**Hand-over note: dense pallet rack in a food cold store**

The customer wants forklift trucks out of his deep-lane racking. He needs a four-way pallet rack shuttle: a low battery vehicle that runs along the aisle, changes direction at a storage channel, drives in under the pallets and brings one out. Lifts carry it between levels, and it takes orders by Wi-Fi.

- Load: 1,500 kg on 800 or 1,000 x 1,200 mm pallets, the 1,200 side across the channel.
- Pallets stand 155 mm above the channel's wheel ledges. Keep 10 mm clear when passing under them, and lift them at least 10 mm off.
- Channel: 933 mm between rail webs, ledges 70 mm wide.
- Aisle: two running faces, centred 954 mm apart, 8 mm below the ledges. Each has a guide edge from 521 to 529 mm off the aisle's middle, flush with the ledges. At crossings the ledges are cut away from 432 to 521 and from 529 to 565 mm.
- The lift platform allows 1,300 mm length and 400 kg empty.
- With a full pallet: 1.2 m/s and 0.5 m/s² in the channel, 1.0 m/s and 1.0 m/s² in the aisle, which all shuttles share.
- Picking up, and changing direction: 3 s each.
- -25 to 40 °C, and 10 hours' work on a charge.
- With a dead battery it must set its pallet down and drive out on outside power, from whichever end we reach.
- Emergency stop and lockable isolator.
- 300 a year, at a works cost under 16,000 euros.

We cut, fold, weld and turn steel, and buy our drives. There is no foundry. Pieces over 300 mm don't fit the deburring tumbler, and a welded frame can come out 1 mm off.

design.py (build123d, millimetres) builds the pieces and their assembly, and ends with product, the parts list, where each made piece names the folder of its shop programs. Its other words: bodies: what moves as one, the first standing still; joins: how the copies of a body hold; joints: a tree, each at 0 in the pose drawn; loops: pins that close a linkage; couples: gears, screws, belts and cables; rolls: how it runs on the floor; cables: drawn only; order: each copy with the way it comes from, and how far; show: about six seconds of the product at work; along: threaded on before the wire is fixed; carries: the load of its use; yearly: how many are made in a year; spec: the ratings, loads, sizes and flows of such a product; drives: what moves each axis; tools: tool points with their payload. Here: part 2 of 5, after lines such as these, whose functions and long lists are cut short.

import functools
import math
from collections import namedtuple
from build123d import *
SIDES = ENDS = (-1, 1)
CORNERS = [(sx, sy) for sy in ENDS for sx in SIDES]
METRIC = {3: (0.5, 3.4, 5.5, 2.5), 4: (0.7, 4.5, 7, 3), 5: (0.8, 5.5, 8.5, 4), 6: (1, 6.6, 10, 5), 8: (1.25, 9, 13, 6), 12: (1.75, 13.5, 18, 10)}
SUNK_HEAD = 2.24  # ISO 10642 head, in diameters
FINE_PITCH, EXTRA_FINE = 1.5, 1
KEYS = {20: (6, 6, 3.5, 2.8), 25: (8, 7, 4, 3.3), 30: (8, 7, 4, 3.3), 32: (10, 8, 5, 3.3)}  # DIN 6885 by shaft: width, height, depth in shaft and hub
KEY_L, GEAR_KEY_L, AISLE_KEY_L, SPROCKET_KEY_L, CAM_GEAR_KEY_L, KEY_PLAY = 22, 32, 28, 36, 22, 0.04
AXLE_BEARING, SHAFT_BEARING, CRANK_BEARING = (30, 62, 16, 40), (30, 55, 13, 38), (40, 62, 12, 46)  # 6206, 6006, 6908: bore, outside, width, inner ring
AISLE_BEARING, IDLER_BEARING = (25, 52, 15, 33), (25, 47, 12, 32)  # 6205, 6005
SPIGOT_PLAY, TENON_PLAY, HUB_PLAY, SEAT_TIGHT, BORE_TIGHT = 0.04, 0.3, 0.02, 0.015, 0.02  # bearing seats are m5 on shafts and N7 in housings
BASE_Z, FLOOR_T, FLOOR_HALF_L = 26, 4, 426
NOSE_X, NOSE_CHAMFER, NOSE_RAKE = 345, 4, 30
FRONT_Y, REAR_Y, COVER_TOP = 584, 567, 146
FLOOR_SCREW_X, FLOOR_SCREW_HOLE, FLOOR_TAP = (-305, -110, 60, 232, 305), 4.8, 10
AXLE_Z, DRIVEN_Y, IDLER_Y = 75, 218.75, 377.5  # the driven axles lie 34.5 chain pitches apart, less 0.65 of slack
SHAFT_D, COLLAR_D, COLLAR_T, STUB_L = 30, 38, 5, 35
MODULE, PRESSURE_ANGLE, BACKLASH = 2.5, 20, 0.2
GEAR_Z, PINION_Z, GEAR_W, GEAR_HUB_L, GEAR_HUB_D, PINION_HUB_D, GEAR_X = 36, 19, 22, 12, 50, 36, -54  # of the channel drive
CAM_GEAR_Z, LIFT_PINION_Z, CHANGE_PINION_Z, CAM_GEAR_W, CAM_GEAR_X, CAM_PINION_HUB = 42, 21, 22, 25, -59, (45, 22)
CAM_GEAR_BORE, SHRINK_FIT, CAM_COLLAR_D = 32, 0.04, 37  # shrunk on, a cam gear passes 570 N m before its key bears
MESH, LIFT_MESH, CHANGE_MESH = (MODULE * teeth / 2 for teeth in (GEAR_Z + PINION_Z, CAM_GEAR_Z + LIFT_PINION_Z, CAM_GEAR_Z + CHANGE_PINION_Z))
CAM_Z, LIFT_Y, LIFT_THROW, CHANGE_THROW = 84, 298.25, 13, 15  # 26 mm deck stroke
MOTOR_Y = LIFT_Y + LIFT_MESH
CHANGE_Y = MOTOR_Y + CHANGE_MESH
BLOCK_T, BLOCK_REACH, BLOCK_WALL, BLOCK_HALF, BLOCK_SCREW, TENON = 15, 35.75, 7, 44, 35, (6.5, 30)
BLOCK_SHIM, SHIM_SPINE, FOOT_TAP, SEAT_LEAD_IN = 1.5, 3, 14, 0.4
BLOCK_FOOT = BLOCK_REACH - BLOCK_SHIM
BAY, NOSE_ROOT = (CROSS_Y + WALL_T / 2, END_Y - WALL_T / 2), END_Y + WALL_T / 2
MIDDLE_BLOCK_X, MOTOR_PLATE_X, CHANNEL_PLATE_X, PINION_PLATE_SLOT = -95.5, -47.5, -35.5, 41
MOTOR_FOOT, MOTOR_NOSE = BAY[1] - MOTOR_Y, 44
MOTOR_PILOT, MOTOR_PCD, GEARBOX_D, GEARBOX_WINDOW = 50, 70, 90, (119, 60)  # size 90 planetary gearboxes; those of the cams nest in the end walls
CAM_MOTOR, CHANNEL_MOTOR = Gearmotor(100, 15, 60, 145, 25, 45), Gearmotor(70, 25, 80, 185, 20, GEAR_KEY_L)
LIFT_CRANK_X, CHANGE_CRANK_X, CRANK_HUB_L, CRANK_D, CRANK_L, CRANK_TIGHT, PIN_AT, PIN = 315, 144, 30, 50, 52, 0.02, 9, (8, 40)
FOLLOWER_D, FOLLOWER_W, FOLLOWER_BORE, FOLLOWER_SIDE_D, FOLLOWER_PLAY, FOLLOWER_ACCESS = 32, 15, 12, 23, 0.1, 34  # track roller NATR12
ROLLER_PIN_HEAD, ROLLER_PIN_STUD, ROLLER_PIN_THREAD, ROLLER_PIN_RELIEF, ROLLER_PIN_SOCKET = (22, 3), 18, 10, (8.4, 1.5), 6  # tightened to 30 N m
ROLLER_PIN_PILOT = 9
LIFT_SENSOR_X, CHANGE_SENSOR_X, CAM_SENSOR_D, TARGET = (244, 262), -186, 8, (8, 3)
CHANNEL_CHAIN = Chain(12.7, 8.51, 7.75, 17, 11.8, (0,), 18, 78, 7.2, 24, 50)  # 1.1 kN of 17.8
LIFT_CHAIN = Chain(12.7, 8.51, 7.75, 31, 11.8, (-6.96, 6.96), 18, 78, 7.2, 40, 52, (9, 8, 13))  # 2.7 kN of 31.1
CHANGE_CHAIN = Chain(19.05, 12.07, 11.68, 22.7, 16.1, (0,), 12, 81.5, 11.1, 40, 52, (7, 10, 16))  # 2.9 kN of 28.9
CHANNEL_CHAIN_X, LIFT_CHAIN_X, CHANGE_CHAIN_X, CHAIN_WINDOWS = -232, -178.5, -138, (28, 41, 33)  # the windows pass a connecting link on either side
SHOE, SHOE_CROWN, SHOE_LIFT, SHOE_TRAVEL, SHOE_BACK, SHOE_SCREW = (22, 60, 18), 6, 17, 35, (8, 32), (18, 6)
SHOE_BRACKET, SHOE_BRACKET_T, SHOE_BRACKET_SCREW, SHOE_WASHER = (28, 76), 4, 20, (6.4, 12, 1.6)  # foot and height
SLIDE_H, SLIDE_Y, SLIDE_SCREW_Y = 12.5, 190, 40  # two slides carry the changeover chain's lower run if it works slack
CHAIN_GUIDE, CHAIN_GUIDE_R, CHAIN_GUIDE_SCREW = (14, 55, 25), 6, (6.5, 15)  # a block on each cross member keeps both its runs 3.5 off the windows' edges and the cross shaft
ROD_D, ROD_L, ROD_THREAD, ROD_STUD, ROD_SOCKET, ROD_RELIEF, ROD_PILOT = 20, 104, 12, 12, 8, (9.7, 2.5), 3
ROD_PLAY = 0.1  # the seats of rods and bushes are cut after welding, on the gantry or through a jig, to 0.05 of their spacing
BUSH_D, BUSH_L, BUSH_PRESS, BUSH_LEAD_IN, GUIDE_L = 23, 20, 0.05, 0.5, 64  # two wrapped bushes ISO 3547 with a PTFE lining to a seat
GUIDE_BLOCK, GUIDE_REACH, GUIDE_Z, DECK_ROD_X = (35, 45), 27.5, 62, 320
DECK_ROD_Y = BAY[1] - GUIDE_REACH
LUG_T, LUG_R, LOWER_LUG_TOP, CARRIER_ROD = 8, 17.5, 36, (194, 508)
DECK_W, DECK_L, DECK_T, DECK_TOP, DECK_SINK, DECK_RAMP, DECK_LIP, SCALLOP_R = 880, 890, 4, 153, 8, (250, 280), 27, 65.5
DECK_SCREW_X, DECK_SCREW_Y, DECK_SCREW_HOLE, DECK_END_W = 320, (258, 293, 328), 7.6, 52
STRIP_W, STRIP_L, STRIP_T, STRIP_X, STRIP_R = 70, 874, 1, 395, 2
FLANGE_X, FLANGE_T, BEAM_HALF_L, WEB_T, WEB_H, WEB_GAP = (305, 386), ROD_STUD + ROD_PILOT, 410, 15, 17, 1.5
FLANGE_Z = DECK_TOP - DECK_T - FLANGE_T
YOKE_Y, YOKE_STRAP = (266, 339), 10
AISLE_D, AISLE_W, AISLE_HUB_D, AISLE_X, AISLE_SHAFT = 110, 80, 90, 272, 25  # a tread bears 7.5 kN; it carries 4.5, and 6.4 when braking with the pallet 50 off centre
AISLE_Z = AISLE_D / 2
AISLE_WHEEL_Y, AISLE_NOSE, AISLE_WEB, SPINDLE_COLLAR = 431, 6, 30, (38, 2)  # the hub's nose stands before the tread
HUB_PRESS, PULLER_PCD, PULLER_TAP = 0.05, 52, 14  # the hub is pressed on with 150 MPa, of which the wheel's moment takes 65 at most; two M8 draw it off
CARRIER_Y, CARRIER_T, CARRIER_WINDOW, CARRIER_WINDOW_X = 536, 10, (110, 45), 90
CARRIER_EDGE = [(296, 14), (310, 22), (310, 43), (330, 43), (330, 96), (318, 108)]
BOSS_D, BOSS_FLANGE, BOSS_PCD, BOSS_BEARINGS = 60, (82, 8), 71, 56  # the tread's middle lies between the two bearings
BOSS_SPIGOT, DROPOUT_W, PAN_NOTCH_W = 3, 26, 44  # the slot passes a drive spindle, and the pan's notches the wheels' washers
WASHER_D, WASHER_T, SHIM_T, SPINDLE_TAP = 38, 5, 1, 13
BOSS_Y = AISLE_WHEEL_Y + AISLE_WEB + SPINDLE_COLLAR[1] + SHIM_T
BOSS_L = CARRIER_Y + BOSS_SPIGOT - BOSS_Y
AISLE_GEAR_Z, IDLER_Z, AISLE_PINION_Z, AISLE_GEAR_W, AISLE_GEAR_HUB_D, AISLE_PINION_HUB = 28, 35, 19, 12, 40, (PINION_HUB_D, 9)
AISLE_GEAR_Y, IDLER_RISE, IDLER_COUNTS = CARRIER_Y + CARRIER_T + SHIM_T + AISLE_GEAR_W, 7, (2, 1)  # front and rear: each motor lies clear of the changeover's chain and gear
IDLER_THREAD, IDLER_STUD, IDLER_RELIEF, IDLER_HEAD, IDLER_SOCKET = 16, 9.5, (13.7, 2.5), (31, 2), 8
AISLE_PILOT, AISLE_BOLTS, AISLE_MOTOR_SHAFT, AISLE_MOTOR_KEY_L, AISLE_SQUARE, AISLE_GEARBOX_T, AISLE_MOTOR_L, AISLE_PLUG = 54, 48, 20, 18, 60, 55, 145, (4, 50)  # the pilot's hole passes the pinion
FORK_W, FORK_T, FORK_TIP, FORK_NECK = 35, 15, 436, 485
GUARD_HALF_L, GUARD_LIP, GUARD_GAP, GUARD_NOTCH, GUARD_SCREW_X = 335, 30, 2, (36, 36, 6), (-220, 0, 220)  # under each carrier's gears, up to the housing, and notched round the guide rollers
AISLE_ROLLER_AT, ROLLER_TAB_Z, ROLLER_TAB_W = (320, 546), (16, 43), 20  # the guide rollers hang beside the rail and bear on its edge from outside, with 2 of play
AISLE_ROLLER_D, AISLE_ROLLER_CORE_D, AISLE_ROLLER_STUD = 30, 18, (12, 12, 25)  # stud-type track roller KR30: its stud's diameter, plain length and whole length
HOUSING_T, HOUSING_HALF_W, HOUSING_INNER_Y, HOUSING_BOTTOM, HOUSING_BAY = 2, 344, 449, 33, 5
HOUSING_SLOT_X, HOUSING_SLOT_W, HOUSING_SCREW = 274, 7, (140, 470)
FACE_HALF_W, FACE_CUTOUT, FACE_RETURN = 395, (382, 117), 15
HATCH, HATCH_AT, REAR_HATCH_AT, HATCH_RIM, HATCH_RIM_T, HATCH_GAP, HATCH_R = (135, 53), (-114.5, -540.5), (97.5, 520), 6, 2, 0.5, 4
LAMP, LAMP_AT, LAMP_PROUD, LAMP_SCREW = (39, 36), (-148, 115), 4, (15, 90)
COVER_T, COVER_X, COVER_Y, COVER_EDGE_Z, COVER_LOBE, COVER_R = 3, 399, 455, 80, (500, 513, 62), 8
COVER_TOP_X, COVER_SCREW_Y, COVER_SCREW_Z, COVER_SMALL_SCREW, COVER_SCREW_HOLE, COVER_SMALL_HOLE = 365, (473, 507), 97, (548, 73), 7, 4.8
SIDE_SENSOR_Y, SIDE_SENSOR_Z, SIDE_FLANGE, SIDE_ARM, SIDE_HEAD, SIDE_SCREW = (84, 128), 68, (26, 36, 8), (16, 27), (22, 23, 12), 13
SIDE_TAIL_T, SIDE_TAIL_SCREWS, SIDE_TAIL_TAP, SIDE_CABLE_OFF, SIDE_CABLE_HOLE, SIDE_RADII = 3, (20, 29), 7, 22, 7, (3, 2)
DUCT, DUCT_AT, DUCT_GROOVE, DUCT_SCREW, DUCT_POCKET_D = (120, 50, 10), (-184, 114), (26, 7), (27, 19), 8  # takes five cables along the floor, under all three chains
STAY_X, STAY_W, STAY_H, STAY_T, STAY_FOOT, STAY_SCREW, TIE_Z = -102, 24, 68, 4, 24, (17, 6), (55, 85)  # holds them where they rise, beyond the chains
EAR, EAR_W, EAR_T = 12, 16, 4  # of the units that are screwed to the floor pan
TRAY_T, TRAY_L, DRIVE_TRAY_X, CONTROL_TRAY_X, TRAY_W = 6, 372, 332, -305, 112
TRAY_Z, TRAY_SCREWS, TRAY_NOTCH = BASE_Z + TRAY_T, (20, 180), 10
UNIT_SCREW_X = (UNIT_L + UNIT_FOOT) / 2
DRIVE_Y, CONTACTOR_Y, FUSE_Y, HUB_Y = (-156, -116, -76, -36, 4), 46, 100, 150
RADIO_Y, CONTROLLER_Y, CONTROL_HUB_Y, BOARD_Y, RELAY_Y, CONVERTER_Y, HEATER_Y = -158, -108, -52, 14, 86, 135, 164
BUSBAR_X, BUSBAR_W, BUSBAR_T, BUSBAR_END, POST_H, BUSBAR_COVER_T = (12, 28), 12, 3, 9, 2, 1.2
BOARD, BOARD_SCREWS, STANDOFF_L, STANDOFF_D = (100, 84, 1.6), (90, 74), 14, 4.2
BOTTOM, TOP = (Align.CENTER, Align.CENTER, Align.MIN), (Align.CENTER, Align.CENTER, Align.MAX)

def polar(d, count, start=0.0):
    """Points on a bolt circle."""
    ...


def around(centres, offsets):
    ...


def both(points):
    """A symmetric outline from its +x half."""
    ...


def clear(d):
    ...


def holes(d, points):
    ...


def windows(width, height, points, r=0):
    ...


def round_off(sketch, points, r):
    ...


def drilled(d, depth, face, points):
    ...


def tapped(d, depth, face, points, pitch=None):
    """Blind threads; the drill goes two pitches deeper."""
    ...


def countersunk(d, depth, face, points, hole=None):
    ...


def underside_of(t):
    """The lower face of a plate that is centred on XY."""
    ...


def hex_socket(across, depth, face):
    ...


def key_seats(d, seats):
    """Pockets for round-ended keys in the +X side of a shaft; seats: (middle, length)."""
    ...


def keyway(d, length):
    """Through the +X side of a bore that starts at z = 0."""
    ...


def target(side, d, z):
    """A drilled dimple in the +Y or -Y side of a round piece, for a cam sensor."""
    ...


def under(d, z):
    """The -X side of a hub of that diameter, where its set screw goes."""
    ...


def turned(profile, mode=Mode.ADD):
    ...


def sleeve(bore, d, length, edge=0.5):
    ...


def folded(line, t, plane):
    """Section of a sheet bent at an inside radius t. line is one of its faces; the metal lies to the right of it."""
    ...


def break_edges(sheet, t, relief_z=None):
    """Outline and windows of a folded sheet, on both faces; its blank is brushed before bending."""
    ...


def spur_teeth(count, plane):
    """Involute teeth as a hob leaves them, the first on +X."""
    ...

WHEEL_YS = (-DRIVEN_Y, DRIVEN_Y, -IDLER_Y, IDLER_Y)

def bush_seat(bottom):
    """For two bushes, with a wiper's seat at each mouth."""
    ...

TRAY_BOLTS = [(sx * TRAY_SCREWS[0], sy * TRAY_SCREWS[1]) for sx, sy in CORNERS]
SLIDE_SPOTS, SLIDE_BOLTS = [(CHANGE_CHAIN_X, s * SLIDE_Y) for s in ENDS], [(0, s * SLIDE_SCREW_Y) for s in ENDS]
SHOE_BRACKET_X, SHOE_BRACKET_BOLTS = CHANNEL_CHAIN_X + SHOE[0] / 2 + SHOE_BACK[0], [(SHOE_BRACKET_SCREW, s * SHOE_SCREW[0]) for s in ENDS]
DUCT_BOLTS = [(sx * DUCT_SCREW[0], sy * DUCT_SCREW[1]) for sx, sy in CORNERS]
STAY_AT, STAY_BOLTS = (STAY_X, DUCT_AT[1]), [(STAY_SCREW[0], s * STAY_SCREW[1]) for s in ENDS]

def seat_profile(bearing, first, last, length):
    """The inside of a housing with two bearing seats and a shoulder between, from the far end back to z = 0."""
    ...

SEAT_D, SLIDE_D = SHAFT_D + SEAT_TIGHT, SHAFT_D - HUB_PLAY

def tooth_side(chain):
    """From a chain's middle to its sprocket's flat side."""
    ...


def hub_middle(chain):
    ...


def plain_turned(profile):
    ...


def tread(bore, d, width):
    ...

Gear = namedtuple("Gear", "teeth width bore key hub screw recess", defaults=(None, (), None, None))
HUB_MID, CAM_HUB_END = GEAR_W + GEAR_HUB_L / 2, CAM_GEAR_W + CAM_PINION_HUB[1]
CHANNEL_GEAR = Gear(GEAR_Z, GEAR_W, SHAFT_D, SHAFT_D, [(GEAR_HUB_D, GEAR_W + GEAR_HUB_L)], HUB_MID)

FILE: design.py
CHANNEL_PINION = Gear(PINION_Z, GEAR_W, CHANNEL_MOTOR.shaft, CHANNEL_MOTOR.shaft, [(PINION_HUB_D, GEAR_W + GEAR_HUB_L)], HUB_MID)
CAM_GEAR = Gear(CAM_GEAR_Z, CAM_GEAR_W, CAM_GEAR_BORE, CAM_GEAR_BORE)
LIFT_PINION = Gear(LIFT_PINION_Z, CAM_GEAR_W, CAM_MOTOR.shaft, CAM_MOTOR.shaft, [(CAM_PINION_HUB[0], CAM_HUB_END), (CRANK_BEARING[0] + SEAT_TIGHT, CAM_HUB_END + CRANK_BEARING[2])], (CAM_GEAR_W + CAM_HUB_END) / 2)
CHANGE_PINION = LIFT_PINION._replace(teeth=CHANGE_PINION_Z)
AISLE_GEAR = Gear(AISLE_GEAR_Z, AISLE_GEAR_W, AISLE_SHAFT, AISLE_SHAFT, [(AISLE_GEAR_HUB_D, AISLE_GEAR_Y - BOSS_Y - BOSS_BEARINGS - SHIM_T)], recess=(WASHER_D + 1, WASHER_T))
AISLE_IDLER = Gear(IDLER_Z, AISLE_GEAR_W, IDLER_BEARING[1] - BORE_TIGHT)
AISLE_PINION = Gear(AISLE_PINION_Z, AISLE_GEAR_W, AISLE_MOTOR_SHAFT, AISLE_MOTOR_SHAFT, [(AISLE_PINION_HUB[0], AISLE_GEAR_W + AISLE_PINION_HUB[1])], AISLE_GEAR_W + AISLE_PINION_HUB[1] / 2)


def gear_length(gear):
    return gear.hub[-1][1] if gear.hub else gear.width


def gear_blank(gear, rim):
    """The turned profile with that diameter in place of the teeth, which start at z = 0."""
    starts = [gear.width, *(end for _, end in gear.hub)]
    hub = [corner for (d, end), start in zip(gear.hub, starts) for corner in ((d, start), (d, end, 0.5))]
    mouth = [(gear.bore, gear.recess[1], 0.5), gear.recess, (gear.recess[0], 0)] if gear.recess else [(gear.bore, 0, 0.5)]
    return [*mouth, (rim, 0), (rim, gear.width), *hub, (gear.bore, gear_length(gear), 0.5)]


def spur_gear(gear):
    core = MODULE * (gear.teeth - 2.5) - 0.6
    with BuildPart() as piece:
        extrude(spur_teeth(gear.teeth, Plane.XY), gear.width, dir=(0, 0, 1))
        drilled(core, gear.width, Plane.XY.offset(gear.width), [(0, 0)])
        turned(gear_blank(gear, core))
        if gear.key:
            keyway(gear.key, gear_length(gear))
        if gear.screw:
            drilled(6, gear.hub[0][0] / 2, under(gear.hub[0][0], gear.screw), [(0, 0)])
    return piece.part


def make_gear():
    return spur_gear(CHANNEL_GEAR)


def make_pinion():
    return spur_gear(CHANNEL_PINION)


def make_cam_gear():
    return spur_gear(CAM_GEAR)


def make_lift_pinion():
    return spur_gear(LIFT_PINION)


def make_changeover_pinion():
    return spur_gear(CHANGE_PINION)


def make_aisle_gear():
    return spur_gear(AISLE_GEAR)


def make_aisle_idler():
    return spur_gear(AISLE_IDLER)


def make_aisle_pinion():
    return spur_gear(AISLE_PINION)


MOTOR_BOLTS, FOOT_TAPS = polar(MOTOR_PCD, 4, 45), [(s * BLOCK_SCREW, 0) for s in SIDES]


def lead_in(plate, seat, *faces):
    """faces: 0 the lower, -1 the upper."""
    levels = plate.edges().filter_by(GeomType.CIRCLE).filter_by(lambda e: abs(e.radius - seat / 2) < 0.1).group_by(Axis.Z)
    chamfer([edge for face in faces for edge in levels[face]], SEAT_LEAD_IN)


def footed_plate(foot, nose, r, bearing, motor_at):
    """A plate that stands on a wall by a tenon and two screws, with a bearing at its origin, a gearbox face, or both. The bearing and the gearbox go on from +Z."""
    half = BLOCK_HALF
    with BuildPart() as plate:
        with BuildSketch() as outline:
            Polygon((-nose, -half), (foot, -half), (foot, half), (-nose, half), align=None)
            round_off(outline, [(-nose, -half), (-nose, half)], r)
            with Locations((foot, 0)):
                Rectangle(*TENON, align=(Align.MIN, Align.CENTER))
            if bearing:
                holes(bearing[1] - 6, [(0, 0)])
            if motor_at is not None:
                holes(MOTOR_PILOT, [(motor_at, 0)])
        extrude(amount=BLOCK_T / 2, both=True)
        if bearing:
            drilled(bearing[1] - BORE_TIGHT, bearing[2], Plane.XY.offset(BLOCK_T / 2), [(0, 0)])
            lead_in(plate, bearing[1], -1)
        if motor_at is not None:
            countersunk(6, BLOCK_T, underside_of(BLOCK_T), around([(motor_at, 0)], MOTOR_BOLTS))
        tapped(8, FOOT_TAP, Plane.YZ.offset(foot), FOOT_TAPS)
    return plate.part


def make_bearing_block():
    return footed_plate(BLOCK_FOOT, SHAFT_BEARING[1] / 2 + BLOCK_WALL, 30, SHAFT_BEARING, None)


def make_crank_block():
    return footed_plate(BLOCK_FOOT, CRANK_BEARING[1] / 2 + BLOCK_WALL, 30, CRANK_BEARING, None)


def make_motor_plate():
    return footed_plate(MOTOR_FOOT, MOTOR_NOSE, 25, None, 0)


def make_channel_motor_plate():
    return footed_plate(BLOCK_FOOT, MESH + MOTOR_NOSE, 25, SHAFT_BEARING, -MESH)


PINION_PLATE_TAIL = BAY[0] + BLOCK_SHIM - MOTOR_Y
PINION_PLATE_LEG = BLOCK_FOOT - PINION_PLATE_SLOT / 2
PINION_PLATE_SEAT = CRANK_BEARING[1] + SPIGOT_PLAY  # slides over the outer ring, with retaining compound


def make_pinion_plate():
    """Carries the far end of a cam pinion, and straddles the lift camshaft to stand on both walls."""
    tail = Plane((PINION_PLATE_TAIL, 0, 0), x_dir=(0, 1, 0), z_dir=(-1, 0, 0))
    with BuildPart() as plate:
        with BuildSketch():
            with Locations(((PINION_PLATE_TAIL + MOTOR_FOOT) / 2, 0)):
                Rectangle(MOTOR_FOOT - PINION_PLATE_TAIL, 2 * BLOCK_HALF)
            SlotCenterPoint((-LIFT_MESH, -BLOCK_HALF), (-LIFT_MESH, 0), PINION_PLATE_SLOT, mode=Mode.SUBTRACT)
            holes(PINION_PLATE_SEAT, [(0, 0)])
        extrude(amount=BLOCK_T / 2, both=True)
        lead_in(plate, PINION_PLATE_SEAT, 0, -1)
        tapped(8, FOOT_TAP, Plane.YZ.offset(MOTOR_FOOT), FOOT_TAPS)
        tapped(8, FOOT_TAP, tail, FOOT_TAPS[1:])
        drilled(8, PINION_PLATE_LEG, tail, FOOT_TAPS[:1])
    return plate.part


def make_block_shim():
    """Open toward +Y, so that it slides in round a tenon."""
    with BuildPart() as shim:
        with BuildSketch():
            with Locations((0, -SHIM_SPINE / 2)):
                RectangleRounded(2 * BLOCK_HALF, BLOCK_T + SHIM_SPINE, 1)
            windows(TENON[1] + 1, BLOCK_T + 1, [(0, 0.3)])
            holes(clear(8), FOOT_TAPS)
        extrude(amount=BLOCK_SHIM)
    return shim.part


# ---------------------------------------------------------------- camshafts and guides

MIDDLE_SEAT = (MIDDLE_BLOCK_X - BLOCK_T / 2, MIDDLE_BLOCK_X - BLOCK_T / 2 + SHAFT_BEARING[2])
GEAR_SEAT_D, CAM_GEAR_KEY_X = CAM_GEAR_BORE + SHRINK_FIT, CAM_GEAR_X - CAM_GEAR_W / 2
LIFT_KEY_X, CHANGE_KEY_X = LIFT_CHAIN_X + hub_middle(LIFT_CHAIN), CHANGE_CHAIN_X + hub_middle(CHANGE_CHAIN)
LIFT_HUB_END, SPROCKET_SHIM = LIFT_KEY_X + LIFT_CHAIN.length / 2, 0.5  # spacer or shim stops each sprocket on the middle bearing
SPROCKET_SPACER = sleeve(SHAFT_D + 0.2, CAM_COLLAR_D, MIDDLE_SEAT[0] - LIFT_HUB_END)


def camshaft_profile(crank_x):
    """Bearing and gear stop on one collar; the ends keep the shaft's full size, and bottom in the cranks."""
    end, (first, collar), gear = crank_x + CRANK_HUB_L, MIDDLE_SEAT, CAM_GEAR_X - CAM_GEAR_W
    return [(0, -end), (SLIDE_D, -end, 1), (SLIDE_D, first), (SEAT_D, first), (SEAT_D, collar), (CAM_COLLAR_D, collar), (CAM_COLLAR_D, gear), (GEAR_SEAT_D, gear), (GEAR_SEAT_D, CAM_GEAR_X - 1),
            (SLIDE_D, CAM_GEAR_X), (SLIDE_D, end, 1), (0, end)]


def camshaft(crank_x, key_x, targets=()):
    with BuildPart() as shaft:
        turned(camshaft_profile(crank_x))
        key_seats(SHAFT_D, [(key_x, SPROCKET_KEY_L)])
        key_seats(CAM_GEAR_BORE, [(CAM_GEAR_KEY_X, CAM_GEAR_KEY_L)])
        drilled(PIN[0], SHAFT_D, Plane.XZ.offset(SHAFT_D / 2), [(0, s * (crank_x + PIN_AT)) for s in SIDES])
        for side, z in zip(SIDES, targets):  # one for each dead centre
            target(side, SHAFT_D, z)
    return shaft.part


def make_lift_camshaft():
    return camshaft(LIFT_CRANK_X, LIFT_KEY_X, LIFT_SENSOR_X)


def make_changeover_camshaft():
    return camshaft(CHANGE_CRANK_X, CHANGE_KEY_X)


def make_sprocket_spacer():
    return plain_turned(SPROCKET_SPACER)


CRANK_BORE, CRANK_SEAT_D, CRANK_SEAT_Z = SLIDE_D - CRANK_TIGHT, CRANK_BEARING[0] + SEAT_TIGHT, CRANK_HUB_L - CRANK_BEARING[2]
CRANK_LEAD_D, CRANK_TARGET_Z = CRANK_BEARING[0] - HUB_PLAY, -CHANGE_SENSOR_X - CHANGE_CRANK_X
CRANK = [(0, CRANK_HUB_L), (CRANK_BORE, CRANK_HUB_L), (CRANK_BORE, 0, 0.5), (CRANK_LEAD_D, 0, 0.5), (CRANK_LEAD_D, CRANK_SEAT_Z), (CRANK_SEAT_D, CRANK_SEAT_Z), (CRANK_SEAT_D, CRANK_HUB_L),
         (CRANK_BEARING[3] - 1, CRANK_HUB_L), (CRANK_BEARING[3] - 1, CRANK_HUB_L + 1), (CRANK_D, CRANK_HUB_L + 1, 0.5), (CRANK_D, CRANK_L, 0.5), (0, CRANK_L)]
FOLLOWER_SEAT, FOLLOWER_TAP, FOLLOWER_DRILL = ROLLER_PIN_PILOT + 0.5, ROLLER_PIN_STUD + 1.5 * EXTRA_FINE, ROLLER_PIN_STUD + 3 * EXTRA_FINE
ROLLER_PIN_D, ROLLER_PIN_NECK, ROLLER_PIN_TOP = FOLLOWER_BORE - HUB_PLAY, ROLLER_PIN_PILOT + ROLLER_PIN_RELIEF[1], FOLLOWER_W + ROLLER_PIN_HEAD[1]
ROLLER_PIN = [(0, -ROLLER_PIN_STUD), (ROLLER_PIN_THREAD, -ROLLER_PIN_STUD, 0.8), (ROLLER_PIN_THREAD, -ROLLER_PIN_NECK), (ROLLER_PIN_RELIEF[0], -ROLLER_PIN_NECK), (ROLLER_PIN_RELIEF[0], -ROLLER_PIN_PILOT),
              (ROLLER_PIN_D, -ROLLER_PIN_PILOT, 0.4), (ROLLER_PIN_D, FOLLOWER_W), (ROLLER_PIN_HEAD[0], FOLLOWER_W), (ROLLER_PIN_HEAD[0], ROLLER_PIN_TOP, 0.5), (0, ROLLER_PIN_TOP)]


def crank(throw, sensed):
    with BuildPart() as piece:
        turned(CRANK)
        drilled(PIN[0], CRANK_BEARING[0], Plane.XZ.offset(CRANK_BEARING[0] / 2), [(0, PIN_AT)])
        for d, depth in ((FOLLOWER_BORE, FOLLOWER_SEAT), (ROLLER_PIN_THREAD, FOLLOWER_TAP), (ROLLER_PIN_THREAD - EXTRA_FINE, FOLLOWER_DRILL)):
            drilled(d, depth, Plane.XY.offset(CRANK_L), [(-throw, 0)])
        if sensed:  # the front sensor sees it at one dead centre, the rear one at the other
            target(1, CRANK_D, CRANK_TARGET_Z)
    return piece.part


def make_lift_crank():
    return crank(LIFT_THROW, False)


def make_changeover_crank():
    return crank(CHANGE_THROW, True)


def socket_pin(profile, across):
    """Turned, with a hexagon socket in its upper end."""
    top = Plane.XY.offset(max(corner[1] for corner in profile))
    with BuildPart() as pin:
        turned(profile)
        hex_socket(across, across, top)
        drilled(across, across + 2, top, [(0, 0)])
    return pin.part


def make_roller_pin():
    return socket_pin(ROLLER_PIN, ROLLER_PIN_SOCKET)


GUIDE_ROD = [(0, -ROD_STUD), (ROD_THREAD, -ROD_STUD, 1), (ROD_THREAD, -ROD_RELIEF[1]), (ROD_RELIEF[0], -ROD_RELIEF[1]), (ROD_RELIEF[0], 0), (ROD_D - ROD_PLAY, 0, 0.3), (ROD_D - ROD_PLAY, ROD_L, 1), (0, ROD_L)]


def make_guide_rod():
    return socket_pin(GUIDE_ROD, ROD_SOCKET)


# ---------------------------------------------------------------- deck

DECK_SCREWS = [(sx * DECK_SCREW_X, sy * y) for sx, sy in CORNERS for y in DECK_SCREW_Y]


def make_deck(brushed=True):
    half = [(DECK_RAMP[0], -DECK_SINK), (DECK_RAMP[1], 0), (DECK_W / 2, 0), (DECK_W / 2, -DECK_LIP)]
    with BuildPart() as deck:
        extrude(folded([(-x, z) for x, z in reversed(half)] + half, DECK_T, Plane.XZ), DECK_L / 2, both=True)
        with BuildSketch(Plane.YZ):
            with Locations(*[(y, AXLE_Z - DECK_TOP) for y in WHEEL_YS]):
                Circle(SCALLOP_R)
        extrude(amount=DECK_W / 2, both=True, mode=Mode.SUBTRACT)
        countersunk(6, DECK_T, Plane.XY, DECK_SCREWS, hole=DECK_SCREW_HOLE)
        if brushed:
            break_edges(deck, DECK_T)
    return deck.part

def make_deck_end_plate():
    with BuildPart() as plate:
        with BuildSketch() as outline:
            Rectangle(DECK_END_W, DECK_LIP - DECK_T, align=Align.MAX)
            round_off(outline, [(0, 0)], DECK_T)
        extrude(amount=DECK_T / 2, both=True)
    return plate.part


def make_grip_strip():
    with BuildPart() as strip:
        with BuildSketch():
            RectangleRounded(STRIP_W, STRIP_L, STRIP_R)
        extrude(amount=STRIP_T / 2, both=True)
    return strip.part


FLANGE_MID = sum(FLANGE_X) / 2
FLANGE_RODS = [(DECK_ROD_X - FLANGE_MID, s * DECK_ROD_Y) for s in ENDS]


def make_beam_flange():
    with BuildPart() as flange:
        with BuildSketch():
            RectangleRounded(FLANGE_X[1] - FLANGE_X[0], 2 * BEAM_HALF_L, 4)
            holes(6, [(DECK_SCREW_X - FLANGE_MID, s * y) for s in ENDS for y in DECK_SCREW_Y])
            holes(ROD_THREAD, FLANGE_RODS)
        extrude(amount=FLANGE_T / 2, both=True)
        drilled(ROD_D, ROD_PILOT, underside_of(FLANGE_T), FLANGE_RODS)  # seats that centre and square the rods
    return flange.part


TRACK_W, YOKE_Z, YOKE_TRACK_END = FOLLOWER_D + FOLLOWER_PLAY, CAM_Z - LIFT_THROW - FLANGE_Z, LIFT_Y + LIFT_THROW + 0.5


def make_beam_web(track=TRACK_W):
    (near, far), bottom = YOKE_Y, YOKE_Z - FOLLOWER_D / 2 - YOKE_STRAP
    with BuildPart() as web:
        with BuildSketch() as outline:
            Polygon(*both([(near, -WEB_H), (near, bottom), (far, bottom), (far, -WEB_H), (BEAM_HALF_L - 5, -WEB_H), (BEAM_HALF_L - 5, 0)]), align=None)
            round_off(outline, [(s * far, bottom) for s in ENDS], 10)
            round_off(outline, [(s * y, -WEB_H) for s in ENDS for y in YOKE_Y], 3)
            for s in ENDS:
                SlotCenterPoint((s * near, YOKE_Z), (s * YOKE_TRACK_END, YOKE_Z), track, mode=Mode.SUBTRACT)
        extrude(amount=WEB_T / 2, both=True)
    return web.part


# ---------------------------------------------------------------- aisle wheels and carriers

BOSS_BOLTS = polar(BOSS_PCD, 4, 45)
GEARBOX_BOLTS = [(sx * AISLE_BOLTS / 2, sy * AISLE_BOLTS / 2) for sx, sy in CORNERS]


def gear_train(idlers):
    """The axes of a carrier's wheel gear, idlers and pinion as (distance from its middle toward the driven wheel, z)."""
    step = lambda teeth: math.sqrt((MODULE * (teeth + IDLER_Z) / 2) ** 2 - IDLER_RISE ** 2)
    row = [(AISLE_X - step(AISLE_GEAR_Z) - k * MODULE * IDLER_Z, AISLE_Z + IDLER_RISE) for k in range(idlers)]
    return [(AISLE_X, AISLE_Z), *row, (row[-1][0] - step(AISLE_PINION_Z), AISLE_Z)]


def carrier_axes(idlers):
    """Wheels, idlers and gearmotor in the plate, whose driven end is -X."""
    _, *row, motor = [(-u, z) for u, z in gear_train(idlers)]
    return [(s * AISLE_X, AISLE_Z) for s in SIDES], row, [motor]


def carrier_plate(idlers):
    wheels, pins, motor = carrier_axes(idlers)
    with BuildPart() as plate:
        with BuildSketch():
            Polygon(*both(CARRIER_EDGE), align=None)
            holes(BOSS_D, wheels)
            windows(DROPOUT_W, AISLE_Z, [(-AISLE_X, AISLE_Z / 2)])
            holes(IDLER_THREAD, pins)
            holes(AISLE_PILOT, motor)
            windows(*CARRIER_WINDOW, [(CARRIER_WINDOW_X, (CARRIER_EDGE[0][1] + CARRIER_EDGE[-1][1]) / 2)], 15)
        extrude(amount=CARRIER_T / 2, both=True)
        countersunk(6, CARRIER_T, Plane.XY.offset(CARRIER_T / 2), around(wheels, BOSS_BOLTS))
        countersunk(5, CARRIER_T, Plane.XY.offset(CARRIER_T / 2), around(motor, GEARBOX_BOLTS))
        tapped(4, FLOOR_TAP, Plane.XZ.offset(-CARRIER_EDGE[0][1]), [(x, 0) for x in GUARD_SCREW_X])
    return plate.part


def make_front_carrier_plate():
    return carrier_plate(IDLER_COUNTS[0])


def make_rear_carrier_plate():
    return carrier_plate(IDLER_COUNTS[1])


def gear_guard(face_y):
    """The origin is the middle of the carrier plate's lower inner edge; the lip stands toward +Y."""
    reach = face_y - 2 * HOUSING_T - GUARD_GAP - CARRIER_Y
    with BuildPart() as guard:
        extrude(folded([(0, 0), (reach, 0), (reach, GUARD_LIP)], HOUSING_T, Plane.YZ), GUARD_HALF_L, both=True)
        with Locations(*[(s * AISLE_ROLLER_AT[0], AISLE_ROLLER_AT[1] - CARRIER_Y) for s in SIDES]):
            Box(*GUARD_NOTCH, mode=Mode.SUBTRACT)
        drilled(clear(4), HOUSING_T, Plane.XY, [(x, CARRIER_T / 2) for x in GUARD_SCREW_X])
    return guard.part


def make_front_gear_guard():
    return gear_guard(FRONT_Y)


def make_rear_gear_guard():
    return gear_guard(REAR_Y)


ROLLER_TAB_T = ROLLER_TAB_Z[1] - ROLLER_TAB_Z[0]


def make_roller_tab():
    """Reamed from below for the roller's stud, and tapped above."""
    with BuildPart() as tab:
        with BuildSketch():
            Rectangle(ROLLER_TAB_W, ROLLER_TAB_W)
            holes(AISLE_ROLLER_STUD[0], [(0, 0)])
        extrude(amount=ROLLER_TAB_T)
        chamfer(tab.edges().filter_by(GeomType.CIRCLE).sort_by(Axis.Z)[0], SEAT_LEAD_IN)
    return tab.part


IDLER_SEAT_D, IDLER_SEAT_L = IDLER_BEARING[0] - HUB_PLAY, SHIM_T + IDLER_BEARING[2]
IDLER_PIN = [(0, -IDLER_STUD), (IDLER_THREAD, -IDLER_STUD, 1), (IDLER_THREAD, -IDLER_RELIEF[1]), (IDLER_RELIEF[0], -IDLER_RELIEF[1]), (IDLER_RELIEF[0], 0), (IDLER_SEAT_D, 0, 0.3), (IDLER_SEAT_D, IDLER_SEAT_L),
             (IDLER_HEAD[0], IDLER_SEAT_L), (IDLER_HEAD[0], IDLER_SEAT_L + IDLER_HEAD[1], 0.5), (0, IDLER_SEAT_L + IDLER_HEAD[1])]


def make_idler_pin():
    return socket_pin(IDLER_PIN, IDLER_SOCKET)


FORK_Z, FORK_TRACK_END = CAM_Z - CHANGE_THROW, CHANGE_Y + CHANGE_THROW + 0.5 - CARRIER_ROD[1]


def make_carrier_fork():
    tip, neck, back = (y - CARRIER_ROD[1] for y in (FORK_TIP, FORK_NECK, CARRIER_Y))
    with BuildPart() as fork:
        with BuildSketch():
            Polygon((FORK_W / 2, tip), (FORK_W / 2, back), (-FORK_W / 2, back), (-FORK_W / 2, neck), (FORK_W / 2 - FORK_T, neck), (FORK_W / 2 - FORK_T, tip), align=None)
        extrude(amount=GUIDE_L / 2, both=True)
        bush_seat(-GUIDE_L / 2)
        with BuildSketch(Plane.YZ.offset(FORK_W / 2)):
            SlotCenterPoint((tip, 0), (FORK_TRACK_END, 0), TRACK_W)
        extrude(amount=-FORK_W, mode=Mode.SUBTRACT)
    return fork.part


BOSS_FLANGE_Z = (BOSS_L - BOSS_SPIGOT - BOSS_FLANGE[1], BOSS_L - BOSS_SPIGOT)
AISLE_BOSS = [(BOSS_D, 0, 1), (BOSS_D, BOSS_FLANGE_Z[0]), (BOSS_FLANGE[0], BOSS_FLANGE_Z[0], 0.5), (BOSS_FLANGE[0], BOSS_FLANGE_Z[1], 0.5), (BOSS_D - SPIGOT_PLAY, BOSS_FLANGE_Z[1]),
              (BOSS_D - SPIGOT_PLAY, BOSS_L, 0.5), *seat_profile(AISLE_BEARING, 0, BOSS_BEARINGS, BOSS_L)]
AISLE_SPACER = sleeve(AISLE_SHAFT + 0.5, AISLE_BEARING[3] - 1, BOSS_BEARINGS - 2 * AISLE_BEARING[2])
AISLE_HUB_L, HUB_SEAT_D, PULLER_TAPS = AISLE_NOSE + AISLE_W, SHAFT_D + HUB_PRESS, polar(PULLER_PCD, 2, 90)
AISLE_HUB = [(SHAFT_D, 0, 0.5), (AISLE_HUB_D, 0, 3), (AISLE_HUB_D, AISLE_HUB_L), (BOSS_D + 6, AISLE_HUB_L, 1), (BOSS_D + 6, AISLE_WEB), (SHAFT_D, AISLE_WEB, 0.5)]
IDLE_SPINDLE_L, DRIVE_SPINDLE_L = BOSS_Y + BOSS_BEARINGS + SHIM_T - AISLE_WHEEL_Y, AISLE_GEAR_Y - WASHER_T - AISLE_WHEEL_Y  # from washer to washer; each end stops 0.5 short
WHEEL_KEY_Z, GEAR_KEY_Z = (AISLE_WEB + 1) / 2, (IDLE_SPINDLE_L + DRIVE_SPINDLE_L) / 2
END_WASHER = [(clear(6), 0), (WASHER_D, 0, 0.5), (WASHER_D, WASHER_T, 0.5), (SUNK_HEAD * 6, WASHER_T), (clear(6), WASHER_T - (SUNK_HEAD * 6 - clear(6)) / 2)]


def make_aisle_boss():
    with BuildPart() as boss:
        turned(AISLE_BOSS)
        drilled(6, BOSS_FLANGE[1], Plane.XY.offset(BOSS_FLANGE_Z[1]), BOSS_BOLTS)
    return boss.part


def make_aisle_spacer():
    return plain_turned(AISLE_SPACER)


def make_aisle_hub():
    with BuildPart() as hub:
        turned(AISLE_HUB)
        keyway(SHAFT_D, AISLE_WEB)
        tapped(8, PULLER_TAP, underside_of(0), PULLER_TAPS)
    return hub.part


def make_aisle_tread():
    return tread(AISLE_HUB_D, AISLE_D, AISLE_W)


def spindle_profile(length):
    """The wheel goes on from one end and the bearings from the other, each up to the collar."""
    (collar, t), land, slide, seat = SPINDLE_COLLAR, AISLE_BEARING[3] - 1, AISLE_SHAFT - HUB_PLAY, AISLE_SHAFT + SEAT_TIGHT
    first = BOSS_Y - AISLE_WHEEL_Y
    last = first + BOSS_BEARINGS - 2
    return [(0, 0.5), (HUB_SEAT_D, 0.5, 0.5), (HUB_SEAT_D, AISLE_WEB), (collar, AISLE_WEB), (collar, AISLE_WEB + t), (land, AISLE_WEB + t), (land, first), (seat, first), (seat, last), (slide, last),
            (slide, length - 0.5, 0.5), (0, length - 0.5)]


def spindle(length, driven):
    with BuildPart() as shaft:
        turned(spindle_profile(length))
        tapped(6, SPINDLE_TAP, Plane.XY.offset(length - 0.5), [(0, 0)])
        tapped(6, SPINDLE_TAP, Plane.YX.offset(-0.5), [(0, 0)])
        key_seats(SHAFT_D, [(WHEEL_KEY_Z, AISLE_KEY_L)])
        if driven:
            key_seats(AISLE_SHAFT, [(GEAR_KEY_Z, AISLE_KEY_L)])
    return shaft.part


def make_idle_spindle():
    return spindle(IDLE_SPINDLE_L, False)


def make_drive_spindle():
    return spindle(DRIVE_SPINDLE_L, True)


def make_end_washer():
    return plain_turned(END_WASHER)


# ---------------------------------------------------------------- covers

def housing_blank(face_y, half, hatch):
    """Top and face of an end housing; the origin is the middle of the edge between them, and the face looks toward -Y."""
    depth, height = face_y - HOUSING_INNER_Y, COVER_TOP - HOUSING_BOTTOM
    extrude(folded([(0, -height), (0, 0), (depth, 0)], HOUSING_T, Plane.YZ), half, both=True)
    with BuildSketch() as top:
        Polygon(*both([(DECK_RAMP[0], depth - HOUSING_BAY), (DECK_RAMP[1], depth)]), align=None)
        with Locations(*[(s * HOUSING_SCREW[0], face_y - HOUSING_SCREW[1]) for s in SIDES]):
            Circle(clear(5) / 2)
        with Locations((hatch[0], face_y + hatch[1])):
            RectangleRounded(*HATCH, HATCH_R)
    extrude(top.sketch, HOUSING_T, both=True, mode=Mode.SUBTRACT)
    with BuildSketch() as slots:
        with Locations(*[(s * HOUSING_SLOT_X, 0) for s in SIDES]):
            SlotCenterToCenter(4 * HOUSING_T, HOUSING_SLOT_W, rotation=90)
    extrude(slots.sketch, -height, mode=Mode.SUBTRACT)


def make_rear_housing(brushed=True):
    with BuildPart() as housing:
        housing_blank(REAR_Y, HOUSING_HALF_W, [-v for v in REAR_HATCH_AT])
        if brushed:
            break_edges(housing, HOUSING_T)
    return housing.part


def make_front_housing(brushed=True):
    flat, leg, relief_z = FACE_HALF_W - 2 * HOUSING_T, COVER_LOBE[2] + 2 - COVER_TOP, -3 * HOUSING_T
    (cut_x, cut_z), bottom = FACE_CUTOUT, HOUSING_BOTTOM - COVER_TOP
    with BuildPart() as housing:
        housing_blank(FRONT_Y, flat, HATCH_AT)
        with BuildSketch():
            with Locations(*[(s * (HOUSING_HALF_W + FRONT_Y / 2), FACE_RETURN + FRONT_Y / 2) for s in SIDES]):
                RectangleRounded(FRONT_Y, FRONT_Y, 1)
        extrude(amount=-HOUSING_T, mode=Mode.SUBTRACT)
        with BuildSketch(Plane.XZ) as face:
            corner = [(NOSE_X, bottom), (flat, bottom), (flat, leg), (cut_x, leg), (cut_x, cut_z - COVER_TOP), (NOSE_X, cut_z - COVER_TOP)]
            Polygon(*corner, align=None)
            round_off(face, corner[-2:], 4)
            mirror(about=Plane.YZ)
            with Locations((LAMP_AT[0], LAMP_AT[1] - COVER_TOP)):
                RectangleRounded(LAMP[0] + 0.6, LAMP[1] + 0.6, 2)
            with Locations(*[(LAMP_AT[0] + s * LAMP_SCREW[0], LAMP_SCREW[1] - COVER_TOP) for s in SIDES]):
                Circle(clear(4) / 2)
        extrude(amount=-HOUSING_T, mode=Mode.SUBTRACT)
        wing = extrude(folded([(FACE_HALF_W, FACE_RETURN), (FACE_HALF_W, 0), (flat - 1, 0)], HOUSING_T, Plane.XY.offset(leg)), relief_z - leg, dir=(0, 0, 1))  # a relief stays open at the corner
        mirror(wing, Plane.YZ)
        if brushed:
            break_edges(housing, HOUSING_T, relief_z)
    return housing.part


def corner_cover(hand):
    """The origin lies on the upper outer edge at y = 0. hand 1: it runs out toward +Y; -1: its mirror image."""
    near, far, low = COVER_LOBE
    edge, low = COVER_EDGE_Z - COVER_TOP, low - COVER_TOP
    with BuildPart() as cover:
        extrude(folded([(NOSE_X + 0.5 - COVER_X, 0), (0, 0), (0, low - 1)], COVER_T, Plane.XZ), REAR_Y - COVER_Y, dir=(0, 1, 0))
        with BuildSketch(Plane.YZ) as side:
            lobe = [(near - COVER_Y, edge), (far - COVER_Y, low), (REAR_Y - COVER_Y, low)]
            Polygon((0, edge), *lobe, (REAR_Y - COVER_Y, 1), (0, 1), align=None)
            round_off(side, lobe, COVER_R)
        extrude(amount=COVER_X, both=True, mode=Mode.INTERSECT)
        fillet(cover.edges().filter_by(Axis.Z).group_by(Axis.X)[0].sort_by(Axis.Y)[-1], COVER_R)
        countersunk(5, COVER_T, Plane.XY, [(COVER_TOP_X - COVER_X, y - COVER_Y) for y in COVER_SCREW_Y], hole=COVER_SCREW_HOLE)
        countersunk(5, COVER_T, Plane.YZ, [(y - COVER_Y, COVER_SCREW_Z - COVER_TOP) for y in COVER_SCREW_Y], hole=COVER_SCREW_HOLE)
        countersunk(4, COVER_T, Plane.YZ, [(COVER_SMALL_SCREW[0] - COVER_Y, COVER_SMALL_SCREW[1] - COVER_TOP)], hole=COVER_SMALL_HOLE)
        if hand < 0:
            mirror(about=Plane.XZ, mode=Mode.REPLACE)
    return cover.part


def make_left_corner_cover():
    return corner_cover(1)


def make_right_corner_cover():
    return corner_cover(-1)


def make_hatch():
    with BuildPart() as hatch:
        with BuildSketch():
            RectangleRounded(HATCH[0] - 2 * HATCH_GAP, HATCH[1] - 2 * HATCH_GAP, HATCH_R - HATCH_GAP)
        extrude(amount=HOUSING_T)
        with BuildSketch():
            RectangleRounded(HATCH[0] + 2 * HATCH_RIM, HATCH[1] + 2 * HATCH_RIM, HATCH_RIM)
        extrude(amount=-HATCH_RIM_T)
    return hatch.part


# ---------------------------------------------------------------- made parts of the electrics

def make_sensor_bracket():
    width, height, t = SIDE_FLANGE
    with BuildPart() as bracket:
        with BuildSketch():
            RectangleRounded(width, height, SIDE_RADII[0])
            holes(clear(4), [(0, s * SIDE_SCREW) for s in SIDES])
        extrude(amount=t)
        with BuildSketch(Plane.XY.offset(t)):
            RectangleRounded(SIDE_ARM[0], SIDE_ARM[0], SIDE_RADII[1])
        extrude(amount=SIDE_ARM[1])
        tapped(3, SIDE_TAIL_TAP, Plane.YZ.offset(SIDE_ARM[0] / 2), [(0, z) for z in SIDE_TAIL_SCREWS])
    return bracket.part


def unit_bolts(ys):
    return [(s * UNIT_SCREW_X, y) for y in ys for s in SIDES]


DRIVE_UNITS_Y = (*DRIVE_Y, CONTACTOR_Y, FUSE_Y, HUB_Y)
CONTROL_UNITS_Y = (RADIO_Y, CONTROLLER_Y, CONTROL_HUB_Y, RELAY_Y, CONVERTER_Y, HEATER_Y)
BOARD_BOLTS = [(sx * BOARD_SCREWS[0] / 2, sy * BOARD_SCREWS[1] / 2) for sx, sy in CORNERS]


def tray(units, standoffs, notch_y=None):
    with BuildPart() as plate:
        with BuildSketch():
            RectangleRounded(TRAY_W - 2, TRAY_L + 4, 5)
            holes(clear(4), TRAY_BOLTS)
            holes(4, unit_bolts(units))
            if standoffs:
                holes(STANDOFF_D, standoffs)
            if notch_y:  # where the cables go down into their duct
                windows(2 * TRAY_NOTCH, DUCT_GROOVE[0], [(TRAY_W / 2 - 1, notch_y)], 3)
        extrude(amount=TRAY_T / 2, both=True)
    return plate.part


def make_drive_tray():
    return tray(DRIVE_UNITS_Y, [])


def make_control_tray():
    return tray(CONTROL_UNITS_Y, around([(0, BOARD_Y)], BOARD_BOLTS), DUCT_AT[1])


def make_cable_duct():
    with BuildPart() as duct:
        Box(*DUCT, align=BOTTOM)
        Box(DUCT[0], *DUCT_GROOVE, align=BOTTOM, mode=Mode.SUBTRACT)
        with Locations(Plane.XY.offset(DUCT[2])), Locations(*DUCT_BOLTS):
            CounterBoreHole(clear(4) / 2, DUCT_POCKET_D / 2, DUCT[2] - EAR_T)
    return duct.part


def floor_angle(foot, height, width, t, bolts):
    """Its back lies at x = 0, and its foot runs toward +X."""
    extrude(folded([(foot, 0), (0, 0), (0, height)], t, Plane.XZ), width / 2, both=True)
    drilled(clear(4), t, Plane.XY.offset(t), bolts)


def make_cable_stay():
    with BuildPart() as stay:
        floor_angle(STAY_FOOT, STAY_H, STAY_W, STAY_T, STAY_BOLTS)
    return stay.part


def make_tensioner_bracket():
    with BuildPart() as bracket:
        floor_angle(*SHOE_BRACKET, SHOE[1], SHOE_BRACKET_T, SHOE_BRACKET_BOLTS)
        with BuildSketch(Plane.YZ):
            with Locations(*around([(0, SHOE_TOP - BASE_Z + SHOE_TRAVEL / 2 - 2)], SHOE_BOLTS)):
                SlotCenterToCenter(SHOE_TRAVEL + 4, clear(6), rotation=90)
        extrude(amount=SHOE_BRACKET_T, mode=Mode.SUBTRACT)
    return bracket.part


def make_chain_guide():
    depth, height, width = CHAIN_GUIDE
    with BuildPart() as guide:
        with BuildSketch():
            RectangleRounded(depth, height, CHAIN_GUIDE_R)
        extrude(amount=width / 2, both=True)
        drilled(clear(4), depth, Plane.ZY.offset(depth / 2), both([CHAIN_GUIDE_SCREW]))
    return guide.part


BUSBAR_YS = (*DRIVE_Y, CONTACTOR_Y)


def make_busbar():
    with BuildPart() as bar:
        with BuildSketch():
            with Locations((0, (BUSBAR_YS[0] + BUSBAR_YS[-1]) / 2)):
                RectangleRounded(BUSBAR_W, BUSBAR_YS[-1] - BUSBAR_YS[0] + 2 * BUSBAR_END, 2)
            holes(clear(4), [(0, y) for y in BUSBAR_YS])
        extrude(amount=BUSBAR_T / 2, both=True)
    return bar.part


def make_distribution_board():
    with BuildPart() as board:
        with BuildSketch():
            Rectangle(*BOARD[:2])
            holes(3.2, BOARD_BOLTS)
        extrude(amount=BOARD[2])
    return board.part


# ---------------------------------------------------------------- bought parts

def shank(d, length):
    tip = min(0.6, 0.12 * d)
    return [(0, -length), (d - 2 * tip, -length), (d, tip - length)]


@functools.cache
def make_screw(name):
    """ISO 4762 socket head, ISO 10642 countersunk, ISO 7380 button head or ISO 4026 set screw, by its name."""
    kind, size = name.split(" M")
    d, length = map(int, size.split("x"))
    _, _, head, key = METRIC[d]
    top, key, upper = {"ISO4762": (d, key, [(d, 0), (head, 0), (head, d, d / 12), (0, d)]),
                       "ISO10642": (0, 0.63 * d, [(d, (1 - SUNK_HEAD) * d / 2), (SUNK_HEAD * d, 0), (0, 0)]),
                       "ISO7380": (0.55 * d, 0.6 * d, [(d, 0), (1.9 * d, 0), (1.9 * d, 0.08 * d), (1.72 * d, 0.22 * d), (1.3 * d, 0.43 * d), (0.76 * d, 0.55 * d), (0, 0.55 * d)]),
                       "ISO4026": (0, d / 2, [(d, 0), (0, 0)])}[kind]
    with BuildPart() as screw:
        turned(shank(d, length) + upper)
        hex_socket(key, 0.45 * d, Plane.XY.offset(top))
    return screw.part


def make_pin():
    """ISO 8752, as it sits in its hole with the slot all but shut."""
    d, length = PIN
    return plain_turned([(d - 3, 0), (d, 0, 0.8), (d, length, 0.8), (d - 3, length)])


def make_key(length, shaft=SHAFT_D):
    width, height, _, _ = KEYS[shaft]
    with BuildPart() as key:
        with BuildSketch():
            SlotOverall(length, width)
        extrude(amount=height)
    return key.part


def ring(bore, d, length):
    return plain_turned([(bore, 0), (d, 0), (d, length), (bore, length)])


def make_inner_ring(bearing):
    return ring(bearing[0], bearing[3], bearing[2])


def make_outer_ring(bearing):
    _, d, width, inner = bearing
    return plain_turned([(inner + 0.6, 0), (d, 0, 0.3), (d, width, 0.3), (inner + 0.6, width)])


def make_cam_follower():
    """Outer ring and side washers in one"""
    side, far = FOLLOWER_SIDE_D, FOLLOWER_W - 0.5
    return plain_turned([(FOLLOWER_BORE, 0), (side, 0), (side, 0.5), (FOLLOWER_D, 0.5, 0.6), (FOLLOWER_D, far, 0.6), (side, far), (side, FOLLOWER_W), (FOLLOWER_BORE, FOLLOWER_W)])


def make_aisle_roller_core():
    d, _, length = AISLE_ROLLER_STUD
    return socket_pin([*shank(d, length), (d, 0), (AISLE_ROLLER_CORE_D, 0), (AISLE_ROLLER_CORE_D, FOLLOWER_W), (0, FOLLOWER_W)], ROLLER_PIN_SOCKET)


def pitch_radius(chain):
    return chain.pitch / 2 / math.sin(math.pi / chain.teeth)


SHOE_TOP, SHOE_BOLTS = AXLE_Z - pitch_radius(CHANNEL_CHAIN) + SHOE_LIFT - CHANNEL_CHAIN.plate / 2 - 0.1, both([SHOE_SCREW])


def sprocket_teeth(chain):
    flank = [(-0.24 * chain.roller, 0.44 * chain.roller), (0.5 * chain.roller, 0.76 * chain.roller)]
    with BuildSketch() as teeth:
        Circle(chain.outside / 2)
        with PolarLocations(pitch_radius(chain), chain.teeth, 180 / chain.teeth):
            Circle(chain.roller / 2 + 0.1, mode=Mode.SUBTRACT)
            Polygon(*((x, -y) for x, y in flank), *reversed(flank), align=None, mode=Mode.SUBTRACT)
    return teeth.sketch


def sprocket_screw(chain):
    return (chain.length - tooth_side(chain) + chain.over / 2) / 2 - 2


def make_sprocket(chain):
    """The origin lies in the middle of its chain."""
    teeth = sprocket_teeth(chain)
    with BuildPart() as sprocket:
        for row in chain.rows:
            extrude(Pos(0, 0, row) * teeth, chain.tooth / 2, both=True)
        with Locations((0, 0, -tooth_side(chain))):
            Cylinder(chain.hub / 2, chain.length, align=BOTTOM)
            Cylinder(SHAFT_D / 2, chain.length, align=BOTTOM, mode=Mode.SUBTRACT)
            keyway(SHAFT_D, chain.length)
        drilled(6, chain.hub / 2, under(chain.hub, sprocket_screw(chain)), [(0, 0)])
    return sprocket.part


def chain_path(chain, half, z, lift, off=0.0):
    """Round two sprockets at +-half, the lower run lifted by the tensioner; off: outward from the pins."""
    r = pitch_radius(chain) + off
    kink = (0, z - r + lift)
    rise = math.atan2(z - kink[1], half) - math.asin(r / math.hypot(half, z - kink[1]))
    leave = (half + r * math.sin(rise), z - r * math.cos(rise))
    with BuildLine() as path:
        Polyline(kink, leave)
        ThreePointArc(leave, (half + r, z), (half, z + r))
        Line((half, z + r), (-half, z + r))
        ThreePointArc((-half, z + r), (-half - r, z), (-leave[0], leave[1]))
        Line((-leave[0], leave[1]), kink)
    return path.wire(), kink


def turnbuckle(chain, middle, length):
    """An anchor on each end pin, their left and right-hand studs, and a sleeve between two lock nuts."""
    _, d, across = chain.buckle
    with Locations(middle):
        Cylinder(d / 2, length - chain.pitch, rotation=(0, 90, 0))
        with GridLocations(length - chain.pitch, 0, 2, 1):
            Box(chain.pitch, chain.plate - 1, chain.over)
    for at, long in ((0, length / 2), *both([(length / 4 + d / 4 + 0.3, d / 2)])):
        with BuildSketch(Plane((middle[0] + at, middle[1], 0), x_dir=(0, 0, 1), z_dir=(1, 0, 0))) as hexagon:
            RegularPolygon(across / 2, 6, major_radius=False)
        extrude(hexagon.sketch, long / 2, both=True)


def make_chain(chain, half, z, lift=0):
    """The side plates are drawn out to the pins' ends"""
    path, kink = chain_path(chain, half, z, lift)
    links, first = round(path.length / chain.pitch), path.param_at_point(kink)
    gap = chain.buckle[0] * path.length / links if chain.buckle else 0
    buckles = [(s * gap / 2, z + s * pitch_radius(chain)) for s in SIDES if gap]
    pins = [path.position_at((first + k / links) % 1) for k in range(links)]
    pins = [p for p in pins if all(math.dist((p.X, p.Y), at) > gap / 2 - 1 for at in buckles)]
    outer, inner = (Face(chain_path(chain, half, z, lift, s * 0.36 * chain.plate)[0]) for s in (1, -1))
    sides = [-chain.over / 2, *(row + s * chain.inner / 2 for row in chain.rows for s in SIDES), chain.over / 2]
    with BuildSketch() as plates:
        add(outer)
        add(inner, mode=Mode.SUBTRACT)
        if buckles:
            windows(gap, chain.plate, buckles)
        with Locations(*pins):
            Circle(chain.plate / 2)
    with BuildPart() as loop:
        for low, high in zip(sides[::2], sides[1::2]):
            extrude(Pos(0, 0, low) * plates.sketch, high - low, dir=(0, 0, 1))
        with Locations(*[p for p in pins if math.hypot(abs(p.X) - half, p.Y - z) > (chain.outside + chain.roller) / 2 + 1]):  # rollers on the sprockets left out
            Cylinder(chain.roller / 2, sides[-2] - sides[1])
        for at in buckles:
            turnbuckle(chain, at, gap)
    return loop.part


def shoe(bottom, top):
    half, edge = SHOE[1] / 2, top - SHOE_CROWN
    with BuildSketch(Plane.YZ) as side:
        with BuildLine():
            Polyline((-half, edge), (-half, bottom), (half, bottom), (half, edge))
            ThreePointArc((half, edge), (0, top), (-half, edge))
        make_face()
    extrude(side.sketch, SHOE[0] / 2, both=True)


def make_tensioner():
    """The origin lies on its crown; its tapped steel back stands toward +X."""
    width, length, height = SHOE
    with BuildPart() as tensioner:
        shoe(-height, 0)
        with Locations(((width + SHOE_BACK[0]) / 2, 0, -height)):
            Box(SHOE_BACK[0], length, SHOE_BACK[1], align=BOTTOM)
        drilled(6, SHOE_BACK[0], Plane.YZ.offset(width / 2 + SHOE_BACK[0]), SHOE_BOLTS)
    return tensioner.part


def make_chain_slide():
    with BuildPart() as slide:
        shoe(0, SLIDE_H)
        Box(SHOE[0], 2 * SLIDE_SCREW_Y + EAR, EAR_T, align=BOTTOM)
        drilled(clear(4), EAR_T, Plane.XY.offset(EAR_T), SLIDE_BOLTS)
    return slide.part


def servo_body(square, face, length):
    """Stator, brake and encoder cap of a servo motor, from face backward."""
    for size, start, end in ((square, 0, 0.62), (square - 3, 0.62, 0.64), (square, 0.64, 0.84), (square - 6, 0.84, 1)):
        with BuildSketch(face.offset(-start * length)) as section:
            Rectangle(size, size)
            chamfer(section.vertices(), square / 9)
        extrude(section.sketch, -(end - start) * length)


MOTOR_PLUG, OUTPUT_IN, CHANNEL_PLUG_X = (16, 20, 15), 20, 237


def output_root(d, play=0.0):
    """The end of an output shaft that runs inside its gearbox."""
    return [(0, -OUTPUT_IN - play), (d + 10 + play, -OUTPUT_IN - play), (d + 10 + play, play - OUTPUT_IN / 2), (d + 5 + play, play - OUTPUT_IN / 2)]

def make_gearmotor(motor, plug_at):
    """plug_at: how far behind the gearbox's face."""
    with BuildPart() as unit:
        turned([(motor.shaft + 5.2, 4), *reversed(output_root(motor.shaft, 0.2)), (0, -motor.gearbox), (GEARBOX_D, -motor.gearbox, 2), (GEARBOX_D, 0, 1), (MOTOR_PILOT - SPIGOT_PLAY, 0), (MOTOR_PILOT - SPIGOT_PLAY, 4, 0.5)])
        with BuildSketch(Plane.XY.offset(-motor.gearbox)):
            RectangleRounded(motor.square + 2, motor.square + 2, 8)
        extrude(amount=-motor.adapter)
        servo_body(motor.square, Plane.XY.offset(-motor.gearbox - motor.adapter), motor.motor)
        with Locations((motor.square / 2 + 4, 0, -plug_at)):
            Box(MOTOR_PLUG[0] + 4, MOTOR_PLUG[1], MOTOR_PLUG[0])
        drilled(6, 13, Plane.XY, MOTOR_BOLTS)
    return unit.part


def make_output(d, shoulder, key_l, past):
    """past: how far the shaft runs on beyond its shoulder."""
    with BuildPart() as shaft:
        turned([*output_root(d), (d + 5, shoulder), (d, shoulder), (d, shoulder + past, 0.5), (0, shoulder + past)])
        key_seats(d, [(shoulder + past / 2, key_l)])
    return shaft.part


AISLE_SHOULDER = AISLE_GEAR_Y - gear_length(AISLE_PINION) - CARRIER_Y


def make_aisle_gearmotor(plug_at):
    """The motor lies toward -X, and -Y is up."""
    half = AISLE_SQUARE / 2
    with BuildPart() as unit:
        Box(AISLE_SQUARE, AISLE_SQUARE, AISLE_GEARBOX_T, align=TOP)
        chamfer(unit.edges().filter_by(Axis.X), 2)
        Cylinder((AISLE_PILOT - SPIGOT_PLAY) / 2, 1.5, align=BOTTOM)
        servo_body(AISLE_SQUARE - 1, Plane.YZ.offset(-half).shift_origin((-half, 0, -half - 0.5)), AISLE_MOTOR_L)
        with Locations((plug_at, 8 - AISLE_PLUG[1], 8 - AISLE_SQUARE)):
            Box(MOTOR_PLUG[0], 30, MOTOR_PLUG[0])
        turned([*output_root(AISLE_MOTOR_SHAFT, 0.2), (AISLE_MOTOR_SHAFT + 5.2, 2), (0, 2)], Mode.SUBTRACT)
        drilled(5, 11, Plane.XY, GEARBOX_BOLTS)
    return unit.part


def make_roller_tread(d, width, core, edge):
    with BuildPart() as roller:
        turned([(core + 0.1, -width / 2), (d, -width / 2), (d, width / 2), (core + 0.1, width / 2)])
        fillet(roller.edges().filter_by(GeomType.CIRCLE).group_by(SortBy.RADIUS)[-1], edge)
    return roller.part
